We run take-out robots on injection moulding machines that make food packaging. We need a pneumatic angular sprue gripper for the robot's arm, to hold the sprue while the shot is drawn out and carried away.

1. Volume: 3,000 a year. Works cost: at most 45 euros.
2. It grips sprues of 4 to 12 mm. The jaws open to at least 25 mm at the tips.
3. At 6 bar each jaw presses on the sprue with 1.5 N m, which is 50 N at 30 mm from its pivot.
4. It carries a shot of 0.3 kg, accelerated at 30 m/s².
5. It closes from full open in about 0.02 s, and runs at up to 2 cycles a second.
6. Size: at most 95 mm long, 50 mm wide and 28 mm thick. Mass: at most 130 g.
7. Air: 2.5 to 8 bar. The robot has up to two lines free, from a 5/2 valve that keeps its state at a stop. The fittings have M5 threads.
8. Our brackets use either two M5 screws into a broad face, 30 mm apart and 5 mm from the rear end, or two M5 screws into the rear end, 18 mm apart across the thickness. The rear bracket has a tapered locating rib that fits a groove 10 mm wide at its mouth, 6 mm at its floor and 2 mm deep.
9. Our magnetic switches slide into a slot 5.2 mm wide at the mouth, 6.5 mm inside and 4.2 mm deep. They must report open and shut, and tell a held 4 mm sprue from a missed one.
10. It works at 5 to 60 °C without regreasing. Any lubricant is food grade H1.
11. We are a small machine shop that cuts aluminium. Our saw can't cut slices shorter than about 15 mm, and hardened and ground pieces must be bought ready-made.

**Design reasoning**

**What the grip asks of the air**

Two jaws at 1.5 N m need 3.0 N m in all at 6 bar. With a friction of 0.3, the sprue resists 2 × 50 × 0.3 = 30 N. The shot asks for 0.3 × (30 + 10) = 12 N. Strength is set by 8 bar, not 6.

The thickness limit of 28 mm caps the bore. With a lever of about 21.5 mm and some 18 N of seal drag (an estimate):

- 18 mm bore: (153 − 18) × 21.5 = 2.9 N m, too little before any other friction.
- 20 mm bore: (188 − 18) × 21.5 = 3.7 N m, or 1.8 N m a jaw.
- 25 mm bore: with the same walls, about 30 mm thick.

So the bore is 20 mm. At 8 bar it pushes with 251 N, which puts 5.4 N m on the driving jaw and passes 2.7 N m on to the other.

**Where the cylinder goes, and what closes it**

| Choice | Taken | Alternative | Why the alternative loses |
|---|---|---|---|
| Cylinder | crosswise, one double-ended piston | in line with the jaws | needs a rod seal, a closed head and two links, and the rod takes area from one side |
| Return | air both ways | opening spring | to overcome about 54 N of seal breakaway it takes 54 × 21.5 / 2 = 0.6 N m from each jaw, leaving about 1.0 |
| Air space | two cups in an open body | bore in the body, with flat lids | the jaw slot must then be a blind pocket, and both lids need static seals |
| Coupling | lobe in a socket | gear segments | 20° of swing needs only one tooth, and a lobe is milled with the rest of the jaw |
| Body | extruded section | milled from solid | the slot, keyhole and grooves would all be cut from a block, 3,000 times a year |

The cost aim decides the last three rows. The two cups are also identical.

Across the width, two 5.5 mm floors, a 26 mm piston, 7.4 mm of stroke and 0.6 mm to spare make 45 mm.

**One piston, two jaws**

The pivots are 14 mm apart at height 40, measured from the base. The driving jaw has a tail whose head sits 22.6 mm from its pivot, in a cross pocket of the piston. Twenty degrees of swing takes 7.42 mm of stroke. On the closing side the head bears within 1 mm of the cylinder's axis throughout, so it hardly tips the piston.

The following jaw carries a 4.5 mm lobe in a socket of the driving jaw. Both pass the line of the pivots at half stroke, which keeps the ratio close to 1:1. At 8 bar the lobe carries 2.71 N m / 7 mm = 387 N. Its 3.3 mm neck, 2.1 mm from the lobe's centre, sees 387 × 2.1 / (12.1 × 3.3² / 6) = 37 MPa.

The tail has to pass between the cups' mouths, which are 9 mm apart. It fills the gap that it sweeps. Near its root it is 4.7 mm wide and sees 251 × 10.4 / (12.1 × 4.7² / 6) = 59 MPa. The hollows raise this to an estimated 100 MPa, so the jaws are 7075-T6. The load comes and goes with every cycle, and hard anodising lowers the fatigue strength, so the fatigue life of tail and neck has yet to be worked out; if it is too short, the jaws must be thicker, and the body's slot and the piston's pocket wider to suit, as the tail has no room to grow between the cups. The pair weighs about 32 g. In steel it would add some 57 g and break the mass limit.

**Teeth that suit a thin and a thick sprue**

Each toothed face leans 4.5°, so the tips meet first when the gripper shuts empty. The faces stand parallel on a sprue of about 5.5 mm. On a 12 mm sprue each leans 6° the other way. That is inside the 17° friction angle, but it cuts the hold to 2 × 50 × (0.3 × cos 6° − sin 6°) = 19 N. The teeth have a 3 mm pitch, and those of one jaw are set off by half a pitch so that they interlock.

**Keeping the air in**

Each cup is its own cylinder, with a wall of 0.97 mm. The hoop stress at 8 bar is 0.8 × 10 / 0.97 = 8 MPa. A cup stops on a shoulder in the body, is clocked by a tongue, and is held by one spring pin. The pin carries 251 N over two sections of 2.4 mm² each, or 52 MPa.

The piston is acetal, which runs in the hard-anodised bores without guide rings. From 20 to 60 °C it grows by 0.00011 × 40 × 19.85 = 0.09 mm, and it has 0.15 mm of play. Acetal would wear under the tail's line contact, so a folded liner of 0.5 mm spring steel takes it. Each O-ring is squeezed by 12%. At full open the trailing seal's groove is still 0.6 mm inside the plain bore.

A 1 mm orifice in each port sets the closing speed, a mean of 7.42 / 0.02 = 370 mm/s.

**A body that is open along its top**

The slot runs the full length, so two M3 screws tie the cheeks together and set the jaws' side play. They are locked with adhesive, not pulled tight. The rear bracket's screws settle the thickness: 18 mm pitch plus a 5 mm thread leaves 1 mm outside each hole in a 25 mm body. The wall beside each cup is 1.5 mm. The section also carries a switch groove in each broad side and the groove for the rib.

**Pieces and how they are made**

| Piece | Count | Material | Process |
|---|---|---|---|
| Body | 1 | aluminium 6061-T6 | extruded, sawn, milled, black anodised |
| Driving jaw, following jaw | 1 each | aluminium 7075-T6 | milled from flat bar, hard anodised |
| Cylinder cap | 2 | aluminium 6061-T6 | turned, milled, fine-bored, hard anodised |
| Piston | 1 | acetal | turned, pocket milled |
| Pocket liner | 1 | stainless spring steel 301 | laser-cut, folded |
| Piston seal 17 × 1.5 | 2 | NBR | bought |
| Pivot pin 4 × 25 | 2 | bearing steel | bought |
| Spring pin 3 × 24 | 2 | spring steel | bought |
| Screw M3 × 20 | 2 | stainless steel | bought |
| Magnet ring, split | 1 | neodymium in rubber | bought |
| Check valve, pilot-operated, with hand vent | 1 | as supplied | bought, loose in the box |
| Pressure switch | 1 | as supplied | bought, loose in the box |

Jaws sliced from an extruded section would be 12.1 mm thick, which is below what the saw can cut. They are milled from bar instead. Their bores run straight on the hardened pins. The driving jaw's pin carries about 515 N at 8 bar, or 515 / (4 × 12.1) = 11 MPa. No bush is fitted; if the life test wears the bores, the jaws need bushes.

**Assembly and service**

1. Fit the liner, magnet and greased seals to the piston.
2. Set the driving jaw's head in the liner, push the left cap over its seal, and slide the following jaw's lobe into the socket.
3. Slide this group into the body from the left and pin the cap.
4. Press in both pivot pins, with a gauge block between the cheeks.
5. Fit and pin the right cap, then fit the cheek screws.

The air lines stay wholly outside, one at each end. Before any pin or screw is taken out, the robot's air is shut off and let out, and the hand vent empties the closing line, which the check valve keeps under pressure. A seal is reached by drawing its own cap. Changing a jaw means taking out the cheek screws, the pivot pins and the left cap's pin, and drawing the whole group out to the left.

**Check against the brief**

| Need | Verdict |
|---|---|
| 1. Volume and cost | not costed, which must be done before release, and the check valve and the pressure switch count in it; the extruded body, identical self-sealing cups, one-piece jaws and bought pins serve it |
| 2. Sprues of 4 to 12 mm, opening of 25 mm | met; about 29 mm at the tips |
| 3. 1.5 N m a jaw at 6 bar | to be tested; estimated at 1.6 with friction up to a 12 mm sprue, which needs 11° of opening |
| 4. 0.3 kg at 30 m/s² | missed at 2.5 bar, where (79 − 18) × 21.5 / 2 = 0.66 N m a jaw, or 22 N, holds only 19 × 22 / 50 = 8 N on the thickest sprue; at 6 bar to be tested; enough on paper for a straight pull at 6 bar and a friction of 0.3, 12 N against 19 N on the thickest sprue, but not shown for a shot that hangs off-centre, whose offset the buyer must give so that its moment can be worked out |
| 5. 0.02 s, 2 cycles a second | to be tested |
| 6. Size and mass | met; 83.6 × 45 × 25 mm, 115 g |
| 7. Air | M5 ports met; 2.5 bar missed, as the pressure switch bars every shot below its setting, which lies above 3.4 bar; whether the jaws move at 2.5 bar is to be tested, with 79 N of push against about 54 N of breakaway |
| 8. Brackets | met; both screw patterns and the rib's groove |
| 9. Switches | slot met; signal to be tested |
| 10. 5 to 60 °C, greased for life | H1 grease specified; life to be tested |
| 11. Shop limits | met for saw and pins: the body is sawn 45 mm long, the jaws are milled from bar, and the hardened pins are bought; the steel liner has to be ordered from outside |

A trade-off I accept:

- At full open the torque falls to an estimated 1.4 N m, beyond the thickest sprue.

Still open under need 9:

- A held 4 mm sprue keeps the piston only about 1 mm from its empty place. A 3 mm one may be lost in the switch's hysteresis.
- The magnet's field at the switch grooves is weak, an estimated 5 mT. The buyer must give the switch's hysteresis and the field it needs. If the field is too weak, the magnet must be stronger; if the travel is too short, the tail's lever must grow.

**A shot that falls when the air is weak or gone**

Air alone holds the sprue: the valve covers a stop, but lost pressure would drop the shot. So a pilot-operated check valve with a hand vent goes into the closing line, on the robot's arm beside the gripper, with the opening line as its pilot. In the port itself it would break the 50 mm width. It takes a little of the pressure and may slow the closing, so needs 3, 5 and 7 are to be tested with it fitted, and so is how long the trapped air holds. A hose torn between the check valve and the gripper still drops the shot. That hazard stays open: the buyer must say whether people are fenced off from the shot's path, and if not, the valve has to move onto the gripper, within the size limits.

For weak air a pressure switch, between the check valve and the gripper, keeps the robot from drawing a shot that would slip. On the thickest sprue, 12 N of hold takes 12 × 50 / 19 = 32 N a jaw, or 0.95 N m. That asks for 2 × 0.95 / 0.0215 + 18 = 106 N of push, or 3.4 bar, before any other friction. The switch is set above that, by test. Valve and switch are bought, come in the box with the gripper and count against the 45 euros. The model shows the gripper alone, without them.

A question for the buyer: must the full shot be carried at 2.5 bar? If so, the switch is no cure, and the bore or the lever must grow. The same 106 N takes a bore of about 23 mm; with the present bore, the lever must be about 31 mm. Which of the two fits the size limits has to be worked out, and the model still has the 20 mm bore and the 21.5 mm lever.

design.py (build123d, millimetres) builds the pieces and their assembly, and ends with product, the parts list, where each made piece names the folder of its shop programs. Its other words: bodies: what moves as one, the first standing still; joins: how the copies of a body hold; joints: a tree, each at 0 in the pose drawn; stops: copies that meet at the end of a range; loops: pins that close a linkage; order: each copy with the way it comes from, and how far; show: about six seconds of the product at work; stands: false if it is held, hung or bolted down; mounted: what a wall, door or bench holds; along: threaded on before the wire is fixed; part_of: the larger machine; yearly: how many are made in a year; spec: the ratings, loads, sizes and flows of such a product; drives: what moves each axis; tools: tool points with their payload.

FILE: design.py
"""Double-acting pneumatic angular sprue gripper, lying on its plain face with the jaws shut.

One piston runs crosswise in two cup-shaped caps. It swings the driving jaw by its tail, which bears on a steel liner,
and a socket in that jaw's hub swings the following jaw by a lobe. Every sliding face is greased for life.
Air drives both ways, so there is no spring, and the closed cups need no static seals.
"Height" runs from the base to the jaw tips.
"""
import math

from build123d import *


# Body: a keyhole extrusion that runs along the cylinder
BODY_W, BODY_T, BODY_H = 45, 25, 44.5
NOSE_FROM, NOSE_ANGLE, NOSE_R = 33.5, 30, 2
DIE_R = 0.4  # outer corners of the extrusion, and the jaws' heels
SLOT_W, SLOT_LEAD = 12.25, 0.4  # leaves the anodised jaws 0.1 of side play
CYLINDER_AT, SEAT_D = 18.5, 22
KEYHOLE_D = 21  # left between the seats as the caps' shoulder; the piston's seals pass it untouched
KEYWAY_W, KEYWAY_L, KEYWAY_FLOOR = 9, 18, 11.1  # through the shoulder, opposite the slot, for the caps' tongues; floor: from the axis
LEAD, EDGE = 0.3, 0.2  # lead-ins, and broken edges
SENSOR_AT, SENSOR_MOUTH, SENSOR_W, SENSOR_DEPTH, SENSOR_LIP = 31.5, 5.2, 6.5, 4.2, 1
KEY_MOUTH, KEY_FLOOR, KEY_DEPTH = 10, 6, 2  # locating groove in the base

# Mounting holes and air ports: ISO 261 M5
M5, M5_CORE, M5_PITCH = 5, 4.2, 0.8
SIDE_PITCH, SIDE_AT, SIDE_THREAD = 30, 5, 7
BASE_PITCH, BASE_THREAD, BASE_DRILL, DRILL_POINT = 18, 8, 9.4, 140

# Pivot pins, cap pins and cheek screws
PIVOT_PITCH, PIVOT_AT = 14, 40
PIVOT_D, PIVOT_L, PIVOT_DOME = 4, 25, 0.7
PIVOT_SEAT_D, PIVOT_BORE_D = 3.98, 4.1  # pressed in the cheeks; the m6 pin has 0.06 to 0.08 of play in the anodised jaw
CAP_PIN_PITCH, CAP_PIN_AT = 39, 13.5
CAP_PIN_D, CAP_PIN_L, CAP_PIN_WALL, CAP_PIN_SLIT = 3, 24, 0.3, 0.4
SCREW_PITCH, SCREW_AT = 27, 38.1
M3, M3_CORE, M3_PITCH, M3_CLEAR = 3, 2.5, 0.5, 3.2  # the screws are set to the jaws' side play and locked, not pulled tight
SCREW_L, SCREW_HEAD_D, SCREW_HEAD_H, SCREW_RIM = 20, 5.6, 2.4, 1.1  # ISO 7045
RECESS_MOUTH, RECESS_FLOOR, RECESS_DEPTH, RECESS_W = 3.4, 1, 1.8, 0.8  # cross recess H1
COUNTERBORE_D, COUNTERBORE_DEPTH = 6, 3.4

# Cylinder caps
CAP_D = 21.93  # slip fit in the seat, with 0.04 of play after anodising
CAP_L, CAP_FLOOR, BORE_D = 18, 5.5, 20  # the seat is as deep as the cap is long: on its shoulder the cap is flush and the pin holes are in line
PILOT_D, PILOT_L = 21.7, 0.6  # leads the cap into its seat
TONGUE_W, TONGUE_L = 8.9, 1.5  # clocks the pin hole
CAP_PIN_SPOT_D, CAP_PIN_MOUTH_D, CAP_PIN_MOUTH_AT = 4, 3.8, 9.1  # a spot face on each flank, with a cone that leads the pin in
BORE_LEAD, BORE_LEAD_D = 1.1, 20.7  # eases the seal in at 18 degrees
PORT_THREAD, PORT_DEPTH = 7, 8.2  # ISO 16030 M5: 5 of full thread behind the tap's lead, where 4.5 is asked
BOSS_D, BOSS_TOP = 8, 9  # closes the port inside the cup
ORIFICE_D = 1  # sets the closing time

# Piston
PISTON_D, PISTON_L = 19.85, 26  # its play takes up its growth at 60 C and any offset between the two cups
SEAL_BORE, SEAL_CORD = 17, 1.5
SEAL_PITCH, SEAL_GROOVE_D, SEAL_GROOVE_W = 22.2, 17.35, 1.8  # squeezes the moving seal by 12%; at full open it is still 0.6 inside the bore
RECESS_D, RECESS_L = 9, 3.8  # clears the port's boss
DISH_D, DISH_DEPTH = 14, 0.5  # lets air behind a piston that lies on the cap's floor
POCKET_W, POCKET_L, POCKET_R, POCKET_FLOOR = 8.3, 15.4, 1.6, 5.2  # floor: beyond the axis
RELIEF_W, RELIEF_FLOOR = 9.4, 4  # room for the tail's neck to rock
LINER_T, LINER_R, LINER_GRIP = 0.5, 2, 0.02  # a U of hard strip in the pocket, on which the tail's head slides
LINER_SPLAY = 2  # degrees that each leg stands open when free, so that it presses on the pocket's wall
MAGNET_D, MAGNET_BORE, MAGNET_W, MAGNET_SLIT = 19.6, 15.6, 2.5, 0.5
MAGNET_AT, MAGNET_GROOVE_W = 7.4, 2.6  # it passes both sensor grooves with the piston's whole stroke

# Jaws, about their pivot: x toward the other jaw, y toward the tips
JAW_T, JAW_EDGE, SWING = 12.1, 0.3, 20
LENGTH = 83.6
TIP_W, TIP_R = 3.7, 3
HEEL = (-9.2, 3.6)
HUB_R = 4.7
GRIP_ANGLE, TOOTH_PITCH, TOOTH_DEPTH, TOOTH_R, TOOTH_COUNT = 4.5, 3, 1.5, 0.2, 13
FIRST_TOOTH = (PIVOT_PITCH / 2 - 0.04, 42.75)  # on the teeth's middle line, where the flanks just meet when shut
LOBE_D, LOBE_NECK, LOBE_FILLET = 4.5, 3.3, 1.6
SOCKET_AT, SOCKET_W, SOCKET_EDGE = 7.05, 4.65, 0.3  # its middle from the pivot
SOCKET_FLANK_R, SOCKET_FLOOR_R = 3, 2.3  # hollow flanks cradle the lobe and halve the pressure on it
TAIL_R, TAIL_ANGLE = 22.6, 9.1  # the middle of the tail's head
TAIL_HEAD_W, TAIL_HEAD_L, TAIL_HEAD_EDGE = 7, 6, 1
TAIL_FLANK_R, TAIL_FLANK_ANGLE = 8, 14  # crowned flanks spread the load on the liner

# Corners of the jaws' outlines: x, y, radius
DRIVING_ROOT = [(4.2, 4.7, 1.8), (7.5, 3.5, 1.2), (8.8, 0, 0)]  # the horn carries the socket's flank on past where the lobe bears when shut
FOLLOWING_ROOT = [(4.3, 5.9, 0.5)]
SCREW_RELIEF = (-HUB_R, 1.5, 1.8)  # the open jaw stays clear of the cheek screw
TAIL_FRONT = [(7.5, -3.2, 0), (7.7, -11.4, 8), (5.6, -17.2, 3)]  # the tail fills the gap that it sweeps between the cups
TAIL_BACK = [(1.3, -18.5, 3), (1.65, -15.1, 2), (2.85, -13.6, 1.7), (2.85, -9.1, 2), (-HUB_R, -9.1, 4)]
FOLLOWING_HUB = [(2.4, -5.2, 1), (-HUB_R, -5.2, 4)]

# Ratings: pressures, N m on each jaw at working pressure, the sprue's distance from the pivots, seconds
WORKING_BAR, MOST_BAR, GRIP_TORQUE, GRIP_AT, CLOSING_TIME = 6, 8, 1.5, 30, 0.02
SEAL_DRAG = 18  # N, both seals running in grease; estimated


def polar(radius, angle):
    return radius * math.cos(math.radians(angle)), radius * math.sin(math.radians(angle))


def pair(pitch, height):
    return [(-pitch / 2, height), (pitch / 2, height)]


NOSE_W = BODY_W - 2 * (BODY_H - NOSE_FROM) * math.tan(math.radians(NOSE_ANGLE))
CAP_PIN_IN, CAP_PIN_OFF = (BODY_W - CAP_PIN_PITCH) / 2, CYLINDER_AT - CAP_PIN_AT
LINER_W = POCKET_L - 2 * POCKET_R
TIP = (PIVOT_PITCH / 2 - TIP_W, LENGTH - PIVOT_AT)
TAIL_HEAD = polar(TAIL_R, TAIL_ANGLE - 90)
PISTON_SHUT = TAIL_HEAD[0] - PIVOT_PITCH / 2
STROKE = polar(TAIL_R, TAIL_ANGLE + SWING - 90)[0] - TAIL_HEAD[0]
LOBE_ANGLE = -SWING / 2  # lobe and socket pass the line of the pivots at half stroke
LOBE_R = PIVOT_PITCH / 2 / math.cos(math.radians(LOBE_ANGLE))  # keeps the jaws at 1:1 within 0.15 degrees
LOBE = polar(LOBE_R, LOBE_ANGLE)


def rounded_line(corners, close=False):
    """A polyline through (x, y, corner radius)."""
    bends = corners if close else corners[1:-1]
    return FilletPolyline(*[c[:2] for c in corners], radius=[c[2] for c in bends], close=close)


def body_section(keyhole_d=KEYHOLE_D, slot_w=SLOT_W, slot_lead=SLOT_LEAD):
    """The extrusion's section: x across the thickness, y the height."""
    face = BODY_T / 2
    lip, floor = face - SENSOR_LIP, face - SENSOR_DEPTH
    groove = [(face, SENSOR_MOUTH / 2, DIE_R), (lip, SENSOR_MOUTH / 2, DIE_R), (lip, SENSOR_W / 2, DIE_R / 2), (floor, SENSOR_W / 2, DIE_R / 2)]
    half = [
        (KEY_FLOOR / 2, KEY_DEPTH, DIE_R), (KEY_MOUTH / 2, 0, DIE_R), (face, 0, DIE_R),
        *[(x, SENSOR_AT - y, r) for x, y, r in groove],
        *[(x, SENSOR_AT + y, r) for x, y, r in reversed(groove)],
        (face, BODY_H, NOSE_R), (slot_w / 2 + slot_lead, BODY_H, 0), (slot_w / 2, BODY_H - slot_lead, 0), (slot_w / 2, CYLINDER_AT, 0),
    ]
    with BuildSketch() as section:
        with BuildLine():
            rounded_line(half + [(-x, y, r) for x, y, r in reversed(half)], close=True)
        make_face()
        with Locations((0, CYLINDER_AT)):
            Circle(keyhole_d / 2, mode=Mode.SUBTRACT)
    return section.sketch


def make_body():
    """Origin in the middle of the base; x along the cylinder, y the height, +z the marked face."""
    marked, plain = Plane.XY.offset(BODY_T / 2), Plane(origin=(0, 0, -BODY_T / 2), x_dir=(1, 0, 0), z_dir=(0, 0, -1))
    section = Plane.ZY * body_section()
    with BuildPart() as body:
        extrude(section, amount=BODY_W / 2, both=True)

        # Nose slopes, with the slot's lead-in carried down them
        with BuildSketch():
            Polygon((BODY_W / 2, NOSE_FROM), (BODY_W / 2, BODY_H), (NOSE_W / 2, BODY_H), align=None)
            mirror(about=Plane.YZ)
        extrude(amount=BODY_T / 2, both=True, mode=Mode.SUBTRACT)
        for side in (-1, 1):
            along = Vector(side * (NOSE_W - BODY_W) / 2, BODY_H - NOSE_FROM, 0)
            with BuildSketch(Plane(origin=(side * BODY_W / 2, NOSE_FROM, 0), x_dir=(0, 0, 1), z_dir=along)):
                with Locations(*pair(SLOT_W, 0)):
                    RegularPolygon(SLOT_LEAD, 4)
            extrude(amount=BODY_H / 2, both=True, mode=Mode.SUBTRACT)

        # Broken edges round both end faces
        with BuildSketch(Plane.XZ):
            with GridLocations(BODY_W, BODY_T, 2, 2):
                RegularPolygon(EDGE, 4)
        extrude(amount=-SENSOR_AT, mode=Mode.SUBTRACT)
        with BuildSketch():
            with Locations(*pair(BODY_W, 0)):
                RegularPolygon(EDGE, 4)
        extrude(amount=BODY_T / 2, both=True, mode=Mode.SUBTRACT)

        # Cap seats
        for side in (-1, 1):
            with Locations(Plane(origin=(side * BODY_W / 2, CYLINDER_AT, 0), z_dir=(side, 0, 0))):
                CounterSinkHole(SEAT_D / 2, SEAT_D / 2 + EDGE, CAP_L, 90)

        # Keyway for the caps' tongues
        with BuildSketch(Plane.XZ.offset(KEYWAY_FLOOR - CYLINDER_AT)):
            SlotOverall(KEYWAY_L, KEYWAY_W)
        extrude(amount=-KEYWAY_FLOOR, mode=Mode.SUBTRACT)

        # Holes from the marked face
        with Locations(marked):
            with Locations(*pair(PIVOT_PITCH, PIVOT_AT)):
                CounterSinkHole(PIVOT_SEAT_D / 2, PIVOT_SEAT_D / 2 + LEAD, BODY_T, 90)
            with Locations(*pair(CAP_PIN_PITCH, CAP_PIN_AT)):
                CounterSinkHole(CAP_PIN_D / 2, CAP_PIN_D / 2 + LEAD, BODY_T, 90)
            with Locations(*pair(SCREW_PITCH, SCREW_AT)):
                CounterBoreHole(M3_CLEAR / 2, COUNTERBORE_D / 2, COUNTERBORE_DEPTH, BODY_T / 2)
            with Locations(*pair(SIDE_PITCH, SIDE_AT)):
                CounterSinkHole(M5 / 2, M5 / 2 + EDGE, SIDE_THREAD, 90)

        # Holes from the plain face
        with Locations(plain):
            with Locations(*pair(PIVOT_PITCH, -PIVOT_AT)):
                CounterSinkHole(PIVOT_SEAT_D / 2, PIVOT_SEAT_D / 2 + LEAD, BODY_T / 2, 90)
            with Locations(*pair(CAP_PIN_PITCH, -CAP_PIN_AT)):
                CounterSinkHole(CAP_PIN_D / 2, CAP_PIN_D / 2 + LEAD, BODY_T / 2, 90)
            with Locations(*pair(SCREW_PITCH, -SCREW_AT)):
                Hole(M3 / 2, BODY_T / 2)
            with Locations(*pair(SIDE_PITCH, -SIDE_AT)):
                CounterSinkHole(M5_CORE / 2, M5_CORE / 2 + LEAD, BODY_T, 90)

        # Tapped holes in the base
        point = M5_CORE / 2 / math.tan(math.radians(DRILL_POINT / 2))
        with Locations(Plane.XZ):
            with Locations((0, -BASE_PITCH / 2), (0, BASE_PITCH / 2)):
                CounterSinkHole(M5 / 2, M5 / 2 + EDGE, BASE_THREAD, 90)
                Hole(M5_CORE / 2, BASE_DRILL)
                with Locations((0, 0, -BASE_DRILL - point / 2)):
                    Cone(0, M5_CORE / 2, point, mode=Mode.SUBTRACT)
    return body.part


def grip_teeth(first):
    """Corners of the toothed face from the tip to the root; first is 1 if it starts with a tooth, -1 with a gap."""
    along, out = Vector(polar(1, -90 - GRIP_ANGLE)), Vector(polar(1, -GRIP_ANGLE))
    line = [Vector(FIRST_TOOTH) + along * (k * TOOTH_PITCH / 2) + out * (first * (-1) ** k * TOOTH_DEPTH / 2) for k in range(-1, 2 * TOOTH_COUNT - 1)]
    line[0] = line[1] + (line[0] - line[1]) * ((TIP[1] - line[1].Y) / (line[0].Y - line[1].Y))
    return [(p.X, p.Y, TOOTH_R) for p in line]


def finger(first):
    """Corners from the hub round the heel, back and tip, and down the toothed face."""
    return [SCREW_RELIEF, (*HEEL, DIE_R), (*TIP, TIP_R), *grip_teeth(first)]


def tail_head():
    """Corners of the crowned head from front to back; it stands square in the piston at half stroke."""
    slope = math.radians(TAIL_FLANK_ANGLE)
    crown = TAIL_HEAD_W / 2 + TAIL_FLANK_R * (1 / math.cos(slope) - 1)
    end, half = crown - TAIL_HEAD_L / 2 * math.tan(slope), TAIL_HEAD_L / 2
    corners = [(end, half, TAIL_HEAD_EDGE), (crown, 0, TAIL_FLANK_R), (end, -half, TAIL_HEAD_EDGE), (-end, -half, TAIL_HEAD_EDGE), (-crown, 0, TAIL_FLANK_R)]
    points = [(Vector(TAIL_HEAD) + Vector(x, y).rotate(Axis.Z, -SWING / 2), r) for x, y, r in corners]
    return [(p.X, p.Y, r) for p, r in points]


def driving_section():
    with BuildSketch() as socket:
        for side, mode in ((-1, Mode.ADD), (1, Mode.INTERSECT)):
            with Locations(Vector(polar(SOCKET_AT, LOBE_ANGLE)) + Vector(polar(side * (SOCKET_FLANK_R - SOCKET_W / 2), LOBE_ANGLE + 90))):
                Circle(SOCKET_FLANK_R, mode=mode)
        fillet(socket.vertices().sort_by(Axis.X)[0], SOCKET_FLOOR_R)
    with BuildSketch() as section:
        with BuildLine():
            rounded_line(TAIL_FRONT + tail_head() + TAIL_BACK + finger(1) + DRIVING_ROOT, close=True)
        make_face()

        # Socket for the other jaw's lobe
        add(socket.sketch, mode=Mode.SUBTRACT)
        fillet(section.vertices().filter_by(lambda v: v.X > PIVOT_PITCH / 2 and math.dist((v.X, v.Y), LOBE) < LOBE_D * 0.6), SOCKET_EDGE)
    return section.sketch


def following_section():
    along, across = Vector(polar(1, LOBE_ANGLE)), Vector(polar(1, LOBE_ANGLE + 90))
    reach, aside = LOBE_D / 2 + LOBE_FILLET, LOBE_NECK / 2 + LOBE_FILLET
    fillets = []  # each from the lobe over the neck to the hub
    for side in (1, -1):
        centre = Vector(LOBE) - along * math.sqrt(reach ** 2 - aside ** 2) + across * (side * aside)
        fillets.append((centre + (Vector(LOBE) - centre) * (LOBE_FILLET / reach), centre - across * (side * LOBE_FILLET), centre - along * LOBE_FILLET))
    upper, lower = fillets
    with BuildSketch() as section:
        with BuildLine():
            ThreePointArc(*upper)
            ThreePointArc(upper[0], Vector(LOBE) + along * (LOBE_D / 2), lower[0])
            ThreePointArc(*lower)
            rounded_line([(lower[2].X, lower[2].Y), *FOLLOWING_HUB, *finger(-1), *FOLLOWING_ROOT, (upper[2].X, upper[2].Y)])
        make_face()
    return section.sketch


def jaw(section):
    """A jaw of one section, with its back and tip chamfered and its pivot bore."""
    below = Vector(HEEL) * 2 - Vector(TIP)
    with BuildPart() as part:
        with BuildSketch():
            with BuildLine():
                rounded_line([(below.X, below.Y, 0), (PIVOT_PITCH, below.Y, 0), (PIVOT_PITCH, TIP[1], 0), (*TIP, TIP_R)], close=True)
            make_face()
        extrude(amount=JAW_T / 2, both=True)
        chamfer(part.edges().filter_by(Plane.XY), JAW_EDGE)
        extrude(section, amount=JAW_T / 2, both=True, mode=Mode.INTERSECT)
        with Locations(Plane.XY.offset(JAW_T / 2), Plane.YX.offset(JAW_T / 2)):
            CounterSinkHole(PIVOT_BORE_D / 2, PIVOT_BORE_D / 2 + LEAD, JAW_T, 90)
    return part.part


def make_driving_jaw():
    return jaw(driving_section())


def make_following_jaw():
    return jaw(following_section())


def make_cylinder_cap():
    """A cup along z: ported face at z = 0, mouth up, tongue and pin hole toward +y."""
    r, top = CAP_D / 2, CAP_L + TONGUE_L
    with BuildPart() as cap:
        with BuildSketch(Plane.XZ):
            Polygon(
                (0, 0), (r - EDGE, 0), (r, EDGE), (r, CAP_L - PILOT_L), (PILOT_D / 2, CAP_L), (PILOT_D / 2, top),
                (BORE_LEAD_D / 2, top), (BORE_LEAD_D / 2, CAP_L), (BORE_D / 2, CAP_L - BORE_LEAD), (BORE_D / 2, CAP_FLOOR),
                (BOSS_D / 2, CAP_FLOOR), (BOSS_D / 2, BOSS_TOP), (0, BOSS_TOP), align=None)
        revolve(axis=Axis.Z)

        # The rim is cut back round the tongue
        with BuildSketch(Plane.XY.offset(CAP_L)):
            Circle(r)
            Rectangle(TONGUE_W, r, align=(Align.CENTER, Align.MIN), mode=Mode.SUBTRACT)
        extrude(amount=TONGUE_L, mode=Mode.SUBTRACT)

        # ISO 16030 M5 port
        with Locations(Plane.YX):
            CounterSinkHole(M5 / 2, M5 / 2 + EDGE, PORT_THREAD, 90)
            Hole(M5_CORE / 2, PORT_DEPTH)
            Hole(ORIFICE_D / 2, BOSS_TOP)

        # Pin hole, led in from both flanks
        for side in (-1, 1):
            with Locations(Plane(origin=(side * CAP_PIN_MOUTH_AT, CAP_PIN_OFF, CAP_PIN_IN), z_dir=(side, 0, 0))):
                CounterSinkHole(CAP_PIN_D / 2, CAP_PIN_MOUTH_D / 2, CAP_PIN_MOUTH_AT, 90)
                Cylinder(CAP_PIN_SPOT_D / 2, r, align=(Align.CENTER, Align.CENTER, Align.MIN), mode=Mode.SUBTRACT)
    return cap.part


def make_piston():
    """Along z about its middle; the pocket for the jaw's tail opens toward -y."""
    r, end = PISTON_D / 2, PISTON_L / 2
    with BuildPart() as piston:
        with BuildSketch(Plane.XZ):
            Polygon(
                (0, 0), (r, 0), (r, end - LEAD), (r - LEAD, end), (DISH_D / 2, end), (DISH_D / 2, end - DISH_DEPTH),
                (RECESS_D / 2, end - DISH_DEPTH), (RECESS_D / 2, end - RECESS_L), (0, end - RECESS_L), align=None)
            with Locations((SEAL_GROOVE_D / 2, SEAL_PITCH / 2)):
                Rectangle(r, SEAL_GROOVE_W, align=(Align.MIN, Align.CENTER), mode=Mode.SUBTRACT)
            mirror(about=Plane.XZ)
            with Locations((MAGNET_BORE / 2, MAGNET_AT)):
                Rectangle(r, MAGNET_GROOVE_W, align=(Align.MIN, Align.CENTER), mode=Mode.SUBTRACT)
        revolve(axis=Axis.Z)
        with BuildSketch(Plane.XZ.offset(RELIEF_FLOOR)):
            Rectangle(BORE_D, RELIEF_W)
        extrude(amount=r, mode=Mode.SUBTRACT)
        with BuildSketch(Plane.XZ.offset(-POCKET_FLOOR)):
            RectangleRounded(POCKET_L, POCKET_W, POCKET_R)
        extrude(amount=PISTON_D, mode=Mode.SUBTRACT)
        mouth = piston.faces().filter_by(Plane.XZ).sort_by(Axis.Y)[0].inner_wires()[0]
        chamfer(mouth.edges(), LEAD)
    return piston.part


def make_pocket_liner():
    """A U that stands on z = 0, its legs across x."""
    outside, height = POCKET_W + LINER_GRIP, POCKET_FLOOR + RELIEF_FLOOR
    with BuildPart() as liner:
        with BuildSketch(Plane.XZ):
            with Locations((0, height)):
                RectangleRounded(outside, 2 * height, LINER_R + LINER_T)
                RectangleRounded(outside - 2 * LINER_T, 2 * (height - LINER_T), LINER_R, mode=Mode.SUBTRACT)
                Rectangle(outside, height, align=(Align.CENTER, Align.MIN), mode=Mode.SUBTRACT)
        extrude(amount=LINER_W / 2, both=True)
    return liner.part


def make_piston_seal():
    with BuildPart() as seal:
        Torus((SEAL_BORE + SEAL_CORD) / 2, SEAL_CORD / 2)
    return seal.part


def make_pivot_pin():
    r, end = PIVOT_D / 2, PIVOT_L / 2
    with BuildPart() as pin:
        with BuildSketch(Plane.XZ):
            with BuildLine():
                TangentArc((0, end), (r, end - PIVOT_DOME), tangent=(1, 0))
                Line((r, end - PIVOT_DOME), (r, PIVOT_DOME - end))
                TangentArc((0, -end), (r, PIVOT_DOME - end), tangent=(1, 0))
                Line((0, -end), (0, end))
            make_face()
        revolve(axis=Axis.Z)
    return pin.part


def make_cap_pin():
    with BuildPart() as pin:
        Cylinder(CAP_PIN_D / 2, CAP_PIN_L)
        chamfer(pin.edges().filter_by(GeomType.CIRCLE), CAP_PIN_WALL, CAP_PIN_WALL / 3)
        Hole(CAP_PIN_D / 2 - CAP_PIN_WALL)
        Box(CAP_PIN_D, CAP_PIN_SLIT, CAP_PIN_L, align=(Align.MIN, Align.CENTER, Align.CENTER), mode=Mode.SUBTRACT)
    return pin.part


def make_cheek_screw():
    r = SCREW_HEAD_D / 2
    with BuildPart() as screw:
        with BuildSketch(Plane.XZ):
            with BuildLine():
                Polyline((0, SCREW_HEAD_H), (0, -SCREW_L), (M3 / 2 - LEAD, -SCREW_L), (M3 / 2, LEAD - SCREW_L), (M3 / 2, 0), (r, 0), (r, SCREW_RIM))
                TangentArc((0, SCREW_HEAD_H), (r, SCREW_RIM), tangent=(1, 0))
            make_face()
        revolve(axis=Axis.Z)
        for plane in (Plane.XZ, Plane.YZ):
            with BuildSketch(plane):
                Polygon(*pair(RECESS_FLOOR, SCREW_HEAD_H - RECESS_DEPTH), *reversed(pair(RECESS_MOUTH, SCREW_HEAD_H)), align=None)
            extrude(amount=RECESS_W / 2, both=True, mode=Mode.SUBTRACT)
    return screw.part


def make_sensor_magnet():
    with BuildPart() as magnet:
        Cylinder(MAGNET_D / 2, MAGNET_W)
        Hole(MAGNET_BORE / 2)
        Box(MAGNET_SLIT, MAGNET_D, MAGNET_W, align=(Align.CENTER, Align.MIN, Align.CENTER), mode=Mode.SUBTRACT)
    return magnet.part


def at(x, height, above=0):
    """A place in the product: x along the cylinder, height from the base, and distance above the middle plane."""
    return x, -height, BODY_T / 2 + above


if __name__ == "__main__":
    body, driving_jaw, following_jaw = make_body(), make_driving_jaw(), make_following_jaw()
    cap, piston, seal = make_cylinder_cap(), make_piston(), make_piston_seal()
    pivot_pin, cap_pin, screw = make_pivot_pin(), make_cap_pin(), make_cheek_screw()
    liner, magnet = make_pocket_liner(), make_sensor_magnet()
    assembly = Compound(children=[
        Location(at(0, 0), (0, 0, 180)) * body,  # Body-1
        Location(at(-PIVOT_PITCH / 2, PIVOT_AT), (180, 0, 0)) * driving_jaw,  # Driving jaw-1
        Location(at(PIVOT_PITCH / 2, PIVOT_AT), (0, 0, 180)) * following_jaw,  # Following jaw-1
        Location(at(-BODY_W / 2, CYLINDER_AT), (0, 90, 0)) * cap,  # Cylinder cap-1
        Location(at(BODY_W / 2, CYLINDER_AT), (0, -90, 0)) * cap,  # Cylinder cap-2
        Location(at(PISTON_SHUT, CYLINDER_AT), (0, 90, 0)) * piston,  # Piston-1
        *[Location(at(PISTON_SHUT + x, y), (0, 90, 0)) * seal for x, y in pair(SEAL_PITCH, CYLINDER_AT)],  # Piston seal
        *[Location(at(x, y)) * pivot_pin for x, y in pair(PIVOT_PITCH, PIVOT_AT)],  # Pivot pin
        *[Location(at(x, y, (BODY_T - CAP_PIN_L) / 2 - EDGE)) * cap_pin for x, y in pair(CAP_PIN_PITCH, CAP_PIN_AT)],  # Cap pin
        *[Location(at(x, y, BODY_T / 2 - COUNTERBORE_DEPTH), (0, 0, 30)) * screw for x, y in pair(SCREW_PITCH, SCREW_AT)],  # Cheek screw
        Location(at(PISTON_SHUT, CYLINDER_AT - POCKET_FLOOR), (90, 0, 0)) * liner,  # Pocket liner-1
        Location(at(PISTON_SHUT + MAGNET_AT, CYLINDER_AT), (0, 90, 0)) * magnet,  # Sensor magnet-1
    ])

ANODISED, HARD_ANODISED = "#343838 anodised", "#3d3f3a anodised"
WORKING_PUSH, MOST_PUSH = (bar / 10 * math.pi * BORE_D ** 2 / 4 for bar in (WORKING_BAR, MOST_BAR))
TAIL_ARM = -TAIL_HEAD[1] - polar(TAIL_FLANK_R - TAIL_HEAD_W / 2, SWING / 2)[1]  # from the pivot to where the liner bears on the shut jaw
MOST_TORQUE = MOST_PUSH * TAIL_ARM / 1000  # N m on the tail, with nothing lost to friction
SOCKET_WAY = [*polar(1, -LOBE_ANGLE), 0]
CHAMBER = BODY_W / 2 - BOSS_TOP - DISH_DEPTH / 2  # just inside a cup's orifice

product = {
    "name": "Pneumatic angular sprue gripper, double acting",
    "yearly": 3000,
    "pieces": {
        "Body": {"folder": "body", "material": "aluminium 6061-T6", "finish": ANODISED},
        "Driving jaw": {"folder": "driving_jaw", "material": "aluminium 7075-T6", "finish": HARD_ANODISED},
        "Following jaw": {"folder": "following_jaw", "material": "aluminium 7075-T6", "finish": HARD_ANODISED},
        "Cylinder cap": {"folder": "cylinder_cap", "material": "aluminium 6061-T6", "finish": HARD_ANODISED},
        "Piston": {"folder": "piston", "material": "acetal (POM)", "finish": "white plastic"},
        "Pocket liner": {"folder": "pocket_liner", "material": "stainless spring steel 301", "finish": "stainless steel"},
        "Piston seal": {"bought": f"ORING {SEAL_BORE}x{SEAL_CORD}", "material": "rubber NBR"},
        "Pivot pin": {"bought": f"hardened and ground dowel pin {PIVOT_D} x {PIVOT_L}, domed ends", "material": "bearing steel 100Cr6", "finish": "polished steel", "grams": 2.4},
        "Cap pin": {"bought": f"slotted spring pin ISO 13337 {CAP_PIN_D} x {CAP_PIN_L}", "material": "spring steel", "finish": "steel", "inside": "blackened steel", "grams": 0.5},
        "Cheek screw": {"bought": f"ISO7045 M{M3}x{SCREW_L}", "material": "stainless steel 304", "finish": "stainless steel"},
        "Sensor magnet": {"bought": f"flexible piston magnet ring {MAGNET_D} x {MAGNET_BORE} x {MAGNET_W}, split, NdFeB in rubber, magnetised axially", "material": "rubber NBR", "finish": "black rubber", "grams": 1.3},
    },
    "bodies": {
        "frame": ["Body-1"],
        "piston": ["Piston-1", "Pocket liner-1", "Sensor magnet-1", "Piston seal-1", "Piston seal-2"],
        "driving jaw": ["Driving jaw-1"],
        "following jaw": ["Following jaw-1"],
    },
    "joins": [
        ["Pivot pin-1", "Body-1", "press"], ["Pivot pin-2", "Body-1", "press"],
        ["Cap pin-1", "Body-1", "press"], ["Cap pin-1", "Cylinder cap-1", "press"],
        ["Cap pin-2", "Body-1", "press"], ["Cap pin-2", "Cylinder cap-2", "press"],
        ["Cheek screw-1", "Body-1", "glue"], ["Cheek screw-2", "Body-1", "glue"],  # thread locker
        ["Pocket liner-1", "Piston-1", "press"],
    ],
    "joints": [
        {"name": "piston", "type": "slide", "on": "frame", "moves": "piston", "at": at(PISTON_SHUT, CYLINDER_AT), "axis": [1, 0, 0], "range": [0, STROKE]},
        {"name": "driving jaw", "type": "hinge", "on": "frame", "moves": "driving jaw", "at": at(-PIVOT_PITCH / 2, PIVOT_AT), "axis": [0, 0, -1], "range": [0, SWING]},
        {"name": "following jaw", "type": "hinge", "on": "frame", "moves": "following jaw", "at": at(PIVOT_PITCH / 2, PIVOT_AT), "axis": [0, 0, 1], "range": [0, SWING]},
    ],
    "loops": [
        {"between": ["piston", "driving jaw"], "type": "slot", "at": at(PISTON_SHUT, PIVOT_AT + TAIL_HEAD[1]), "axis": [0, 0, 1], "along": [0, 1, 0]},
        {"between": ["driving jaw", "following jaw"], "type": "slot", "at": at(0, PIVOT_AT + LOBE[1]), "axis": [0, 0, 1], "along": SOCKET_WAY},
    ],
    "stops": [
        {"joint": "piston", "at": 0, "between": ["Driving jaw-1", "Following jaw-1"]},
        {"joint": "piston", "at": STROKE, "between": ["Piston-1", "Cylinder cap-2"]},
    ],
    # Supply: air at 2.5 to 8 bar from the host robot's 5/2 valve. The port in cap 2 shuts the jaws, the one in cap 1 opens them.
    "drives": [{"joint": "piston", "by": ["Cylinder cap-2", "Piston-1"], "rated": WORKING_PUSH - SEAL_DRAG, "peak": MOST_PUSH - SEAL_DRAG, "speed": STROKE / CLOSING_TIME}],
    "tools": [{"on": "Driving jaw-1", "at": at(0, PIVOT_AT + GRIP_AT), "payload_kg": 0.3}],
    # Grease: food grade NSF H1, NLGI 2, on the seals, both bores, the liner, the socket, and the jaws' bores and sides.
    "order": [
        {"put": ["Body-1"]},
        {"group": "drive", "steps": [
            {"put": ["Piston-1"]},
            {"put": ["Pocket liner-1"], "from": [0, -1, 0], "travel": 20},
            {"put": ["Sensor magnet-1"], "from": [1, 0, 0], "travel": 10},
            {"put": ["Piston seal-1"], "from": [-1, 0, 0], "travel": 10},  # greased
            {"put": ["Piston seal-2"], "from": [1, 0, 0], "travel": 10},  # greased
            {"put": ["Driving jaw-1"], "from": [0, -1, 0], "travel": 25},  # head, socket, bore and sides greased
            {"put": ["Cylinder cap-1"], "from": [-1, 0, 0], "travel": 20},  # greased; it goes over its seal in plain sight, and then carries the piston
            {"put": ["Following jaw-1"], "from": [0, 0, 1], "travel": 20}]},  # lobe, bore and sides greased
        {"put": ["@drive"], "from": [-1, 0, 0], "travel": 50},  # the jaws in the slot clock the piston, the tongue clocks the cap, the shoulder stops it
        {"put": ["Cap pin-1"], "from": [0, 0, 1], "travel": 30},
        {"put": ["Pivot pin-1"], "from": [0, 0, 1], "travel": 30},  # both pivot pins are pressed with a gauge block between the cheeks
        {"put": ["Pivot pin-2"], "from": [0, 0, 1], "travel": 30},
        {"put": ["Cylinder cap-2"], "from": [1, 0, 0], "travel": 25},  # greased; the piston's land enters its bore before the seal meets the cone
        {"put": ["Cap pin-2"], "from": [0, 0, 1], "travel": 30},
        {"put": ["Cheek screw-1"], "from": [0, 0, 1], "travel": 30},
        {"put": ["Cheek screw-2"], "from": [0, 0, 1], "travel": 30},
    ],
    "show": [
        {"move": {"piston": STROKE}, "seconds": 1.2},
        {"move": {"piston": STROKE / 3}, "seconds": 0.8},
        {"move": {"piston": STROKE / 3}, "seconds": 1.4},
        {"move": {"piston": STROKE}, "seconds": 1.2},
        {"move": {"piston": 0}, "seconds": 1.4},
    ],
    "stands": False,
    "mounted": ["Body-1"],
    "part_of": "take-out robot of an injection moulding machine",
    "spec": {
        "size": [LENGTH, BODY_W, BODY_T],
        "grams": 115,
        "mates": [["Body-1", "M5"], ["Body-1", f"holes {SIDE_PITCH}"], ["Body-1", f"holes {BASE_PITCH}"], ["Cylinder cap-1", "M5"], ["Cylinder cap-2", "M5"]],
        # The driving jaw's tail carries the torque of both jaws
        "work": [{"drive": "piston", "by": "fluid", "out": "driving jaw", "travel": SWING, "newtons": 2 * GRIP_TORQUE * 1000, "rated": WORKING_PUSH}],
        "loads": [
            {"in": "Cylinder cap-1", "bar": MOST_BAR}, {"in": "Cylinder cap-2", "bar": MOST_BAR},
            {"joint": "piston", "newtons": MOST_PUSH},
            {"joint": "driving jaw", "newton_metres": MOST_TORQUE},
            {"joint": "following jaw", "newton_metres": MOST_TORQUE / 2},
        ],
        "flows": [{"of": "air", "bar": MOST_BAR, "in": at(side * (BODY_W / 2 - 1), CYLINDER_AT), "out": at(side * CHAMBER, CYLINDER_AT), "bore": ORIFICE_D} for side in (-1, 1)],
    },
}
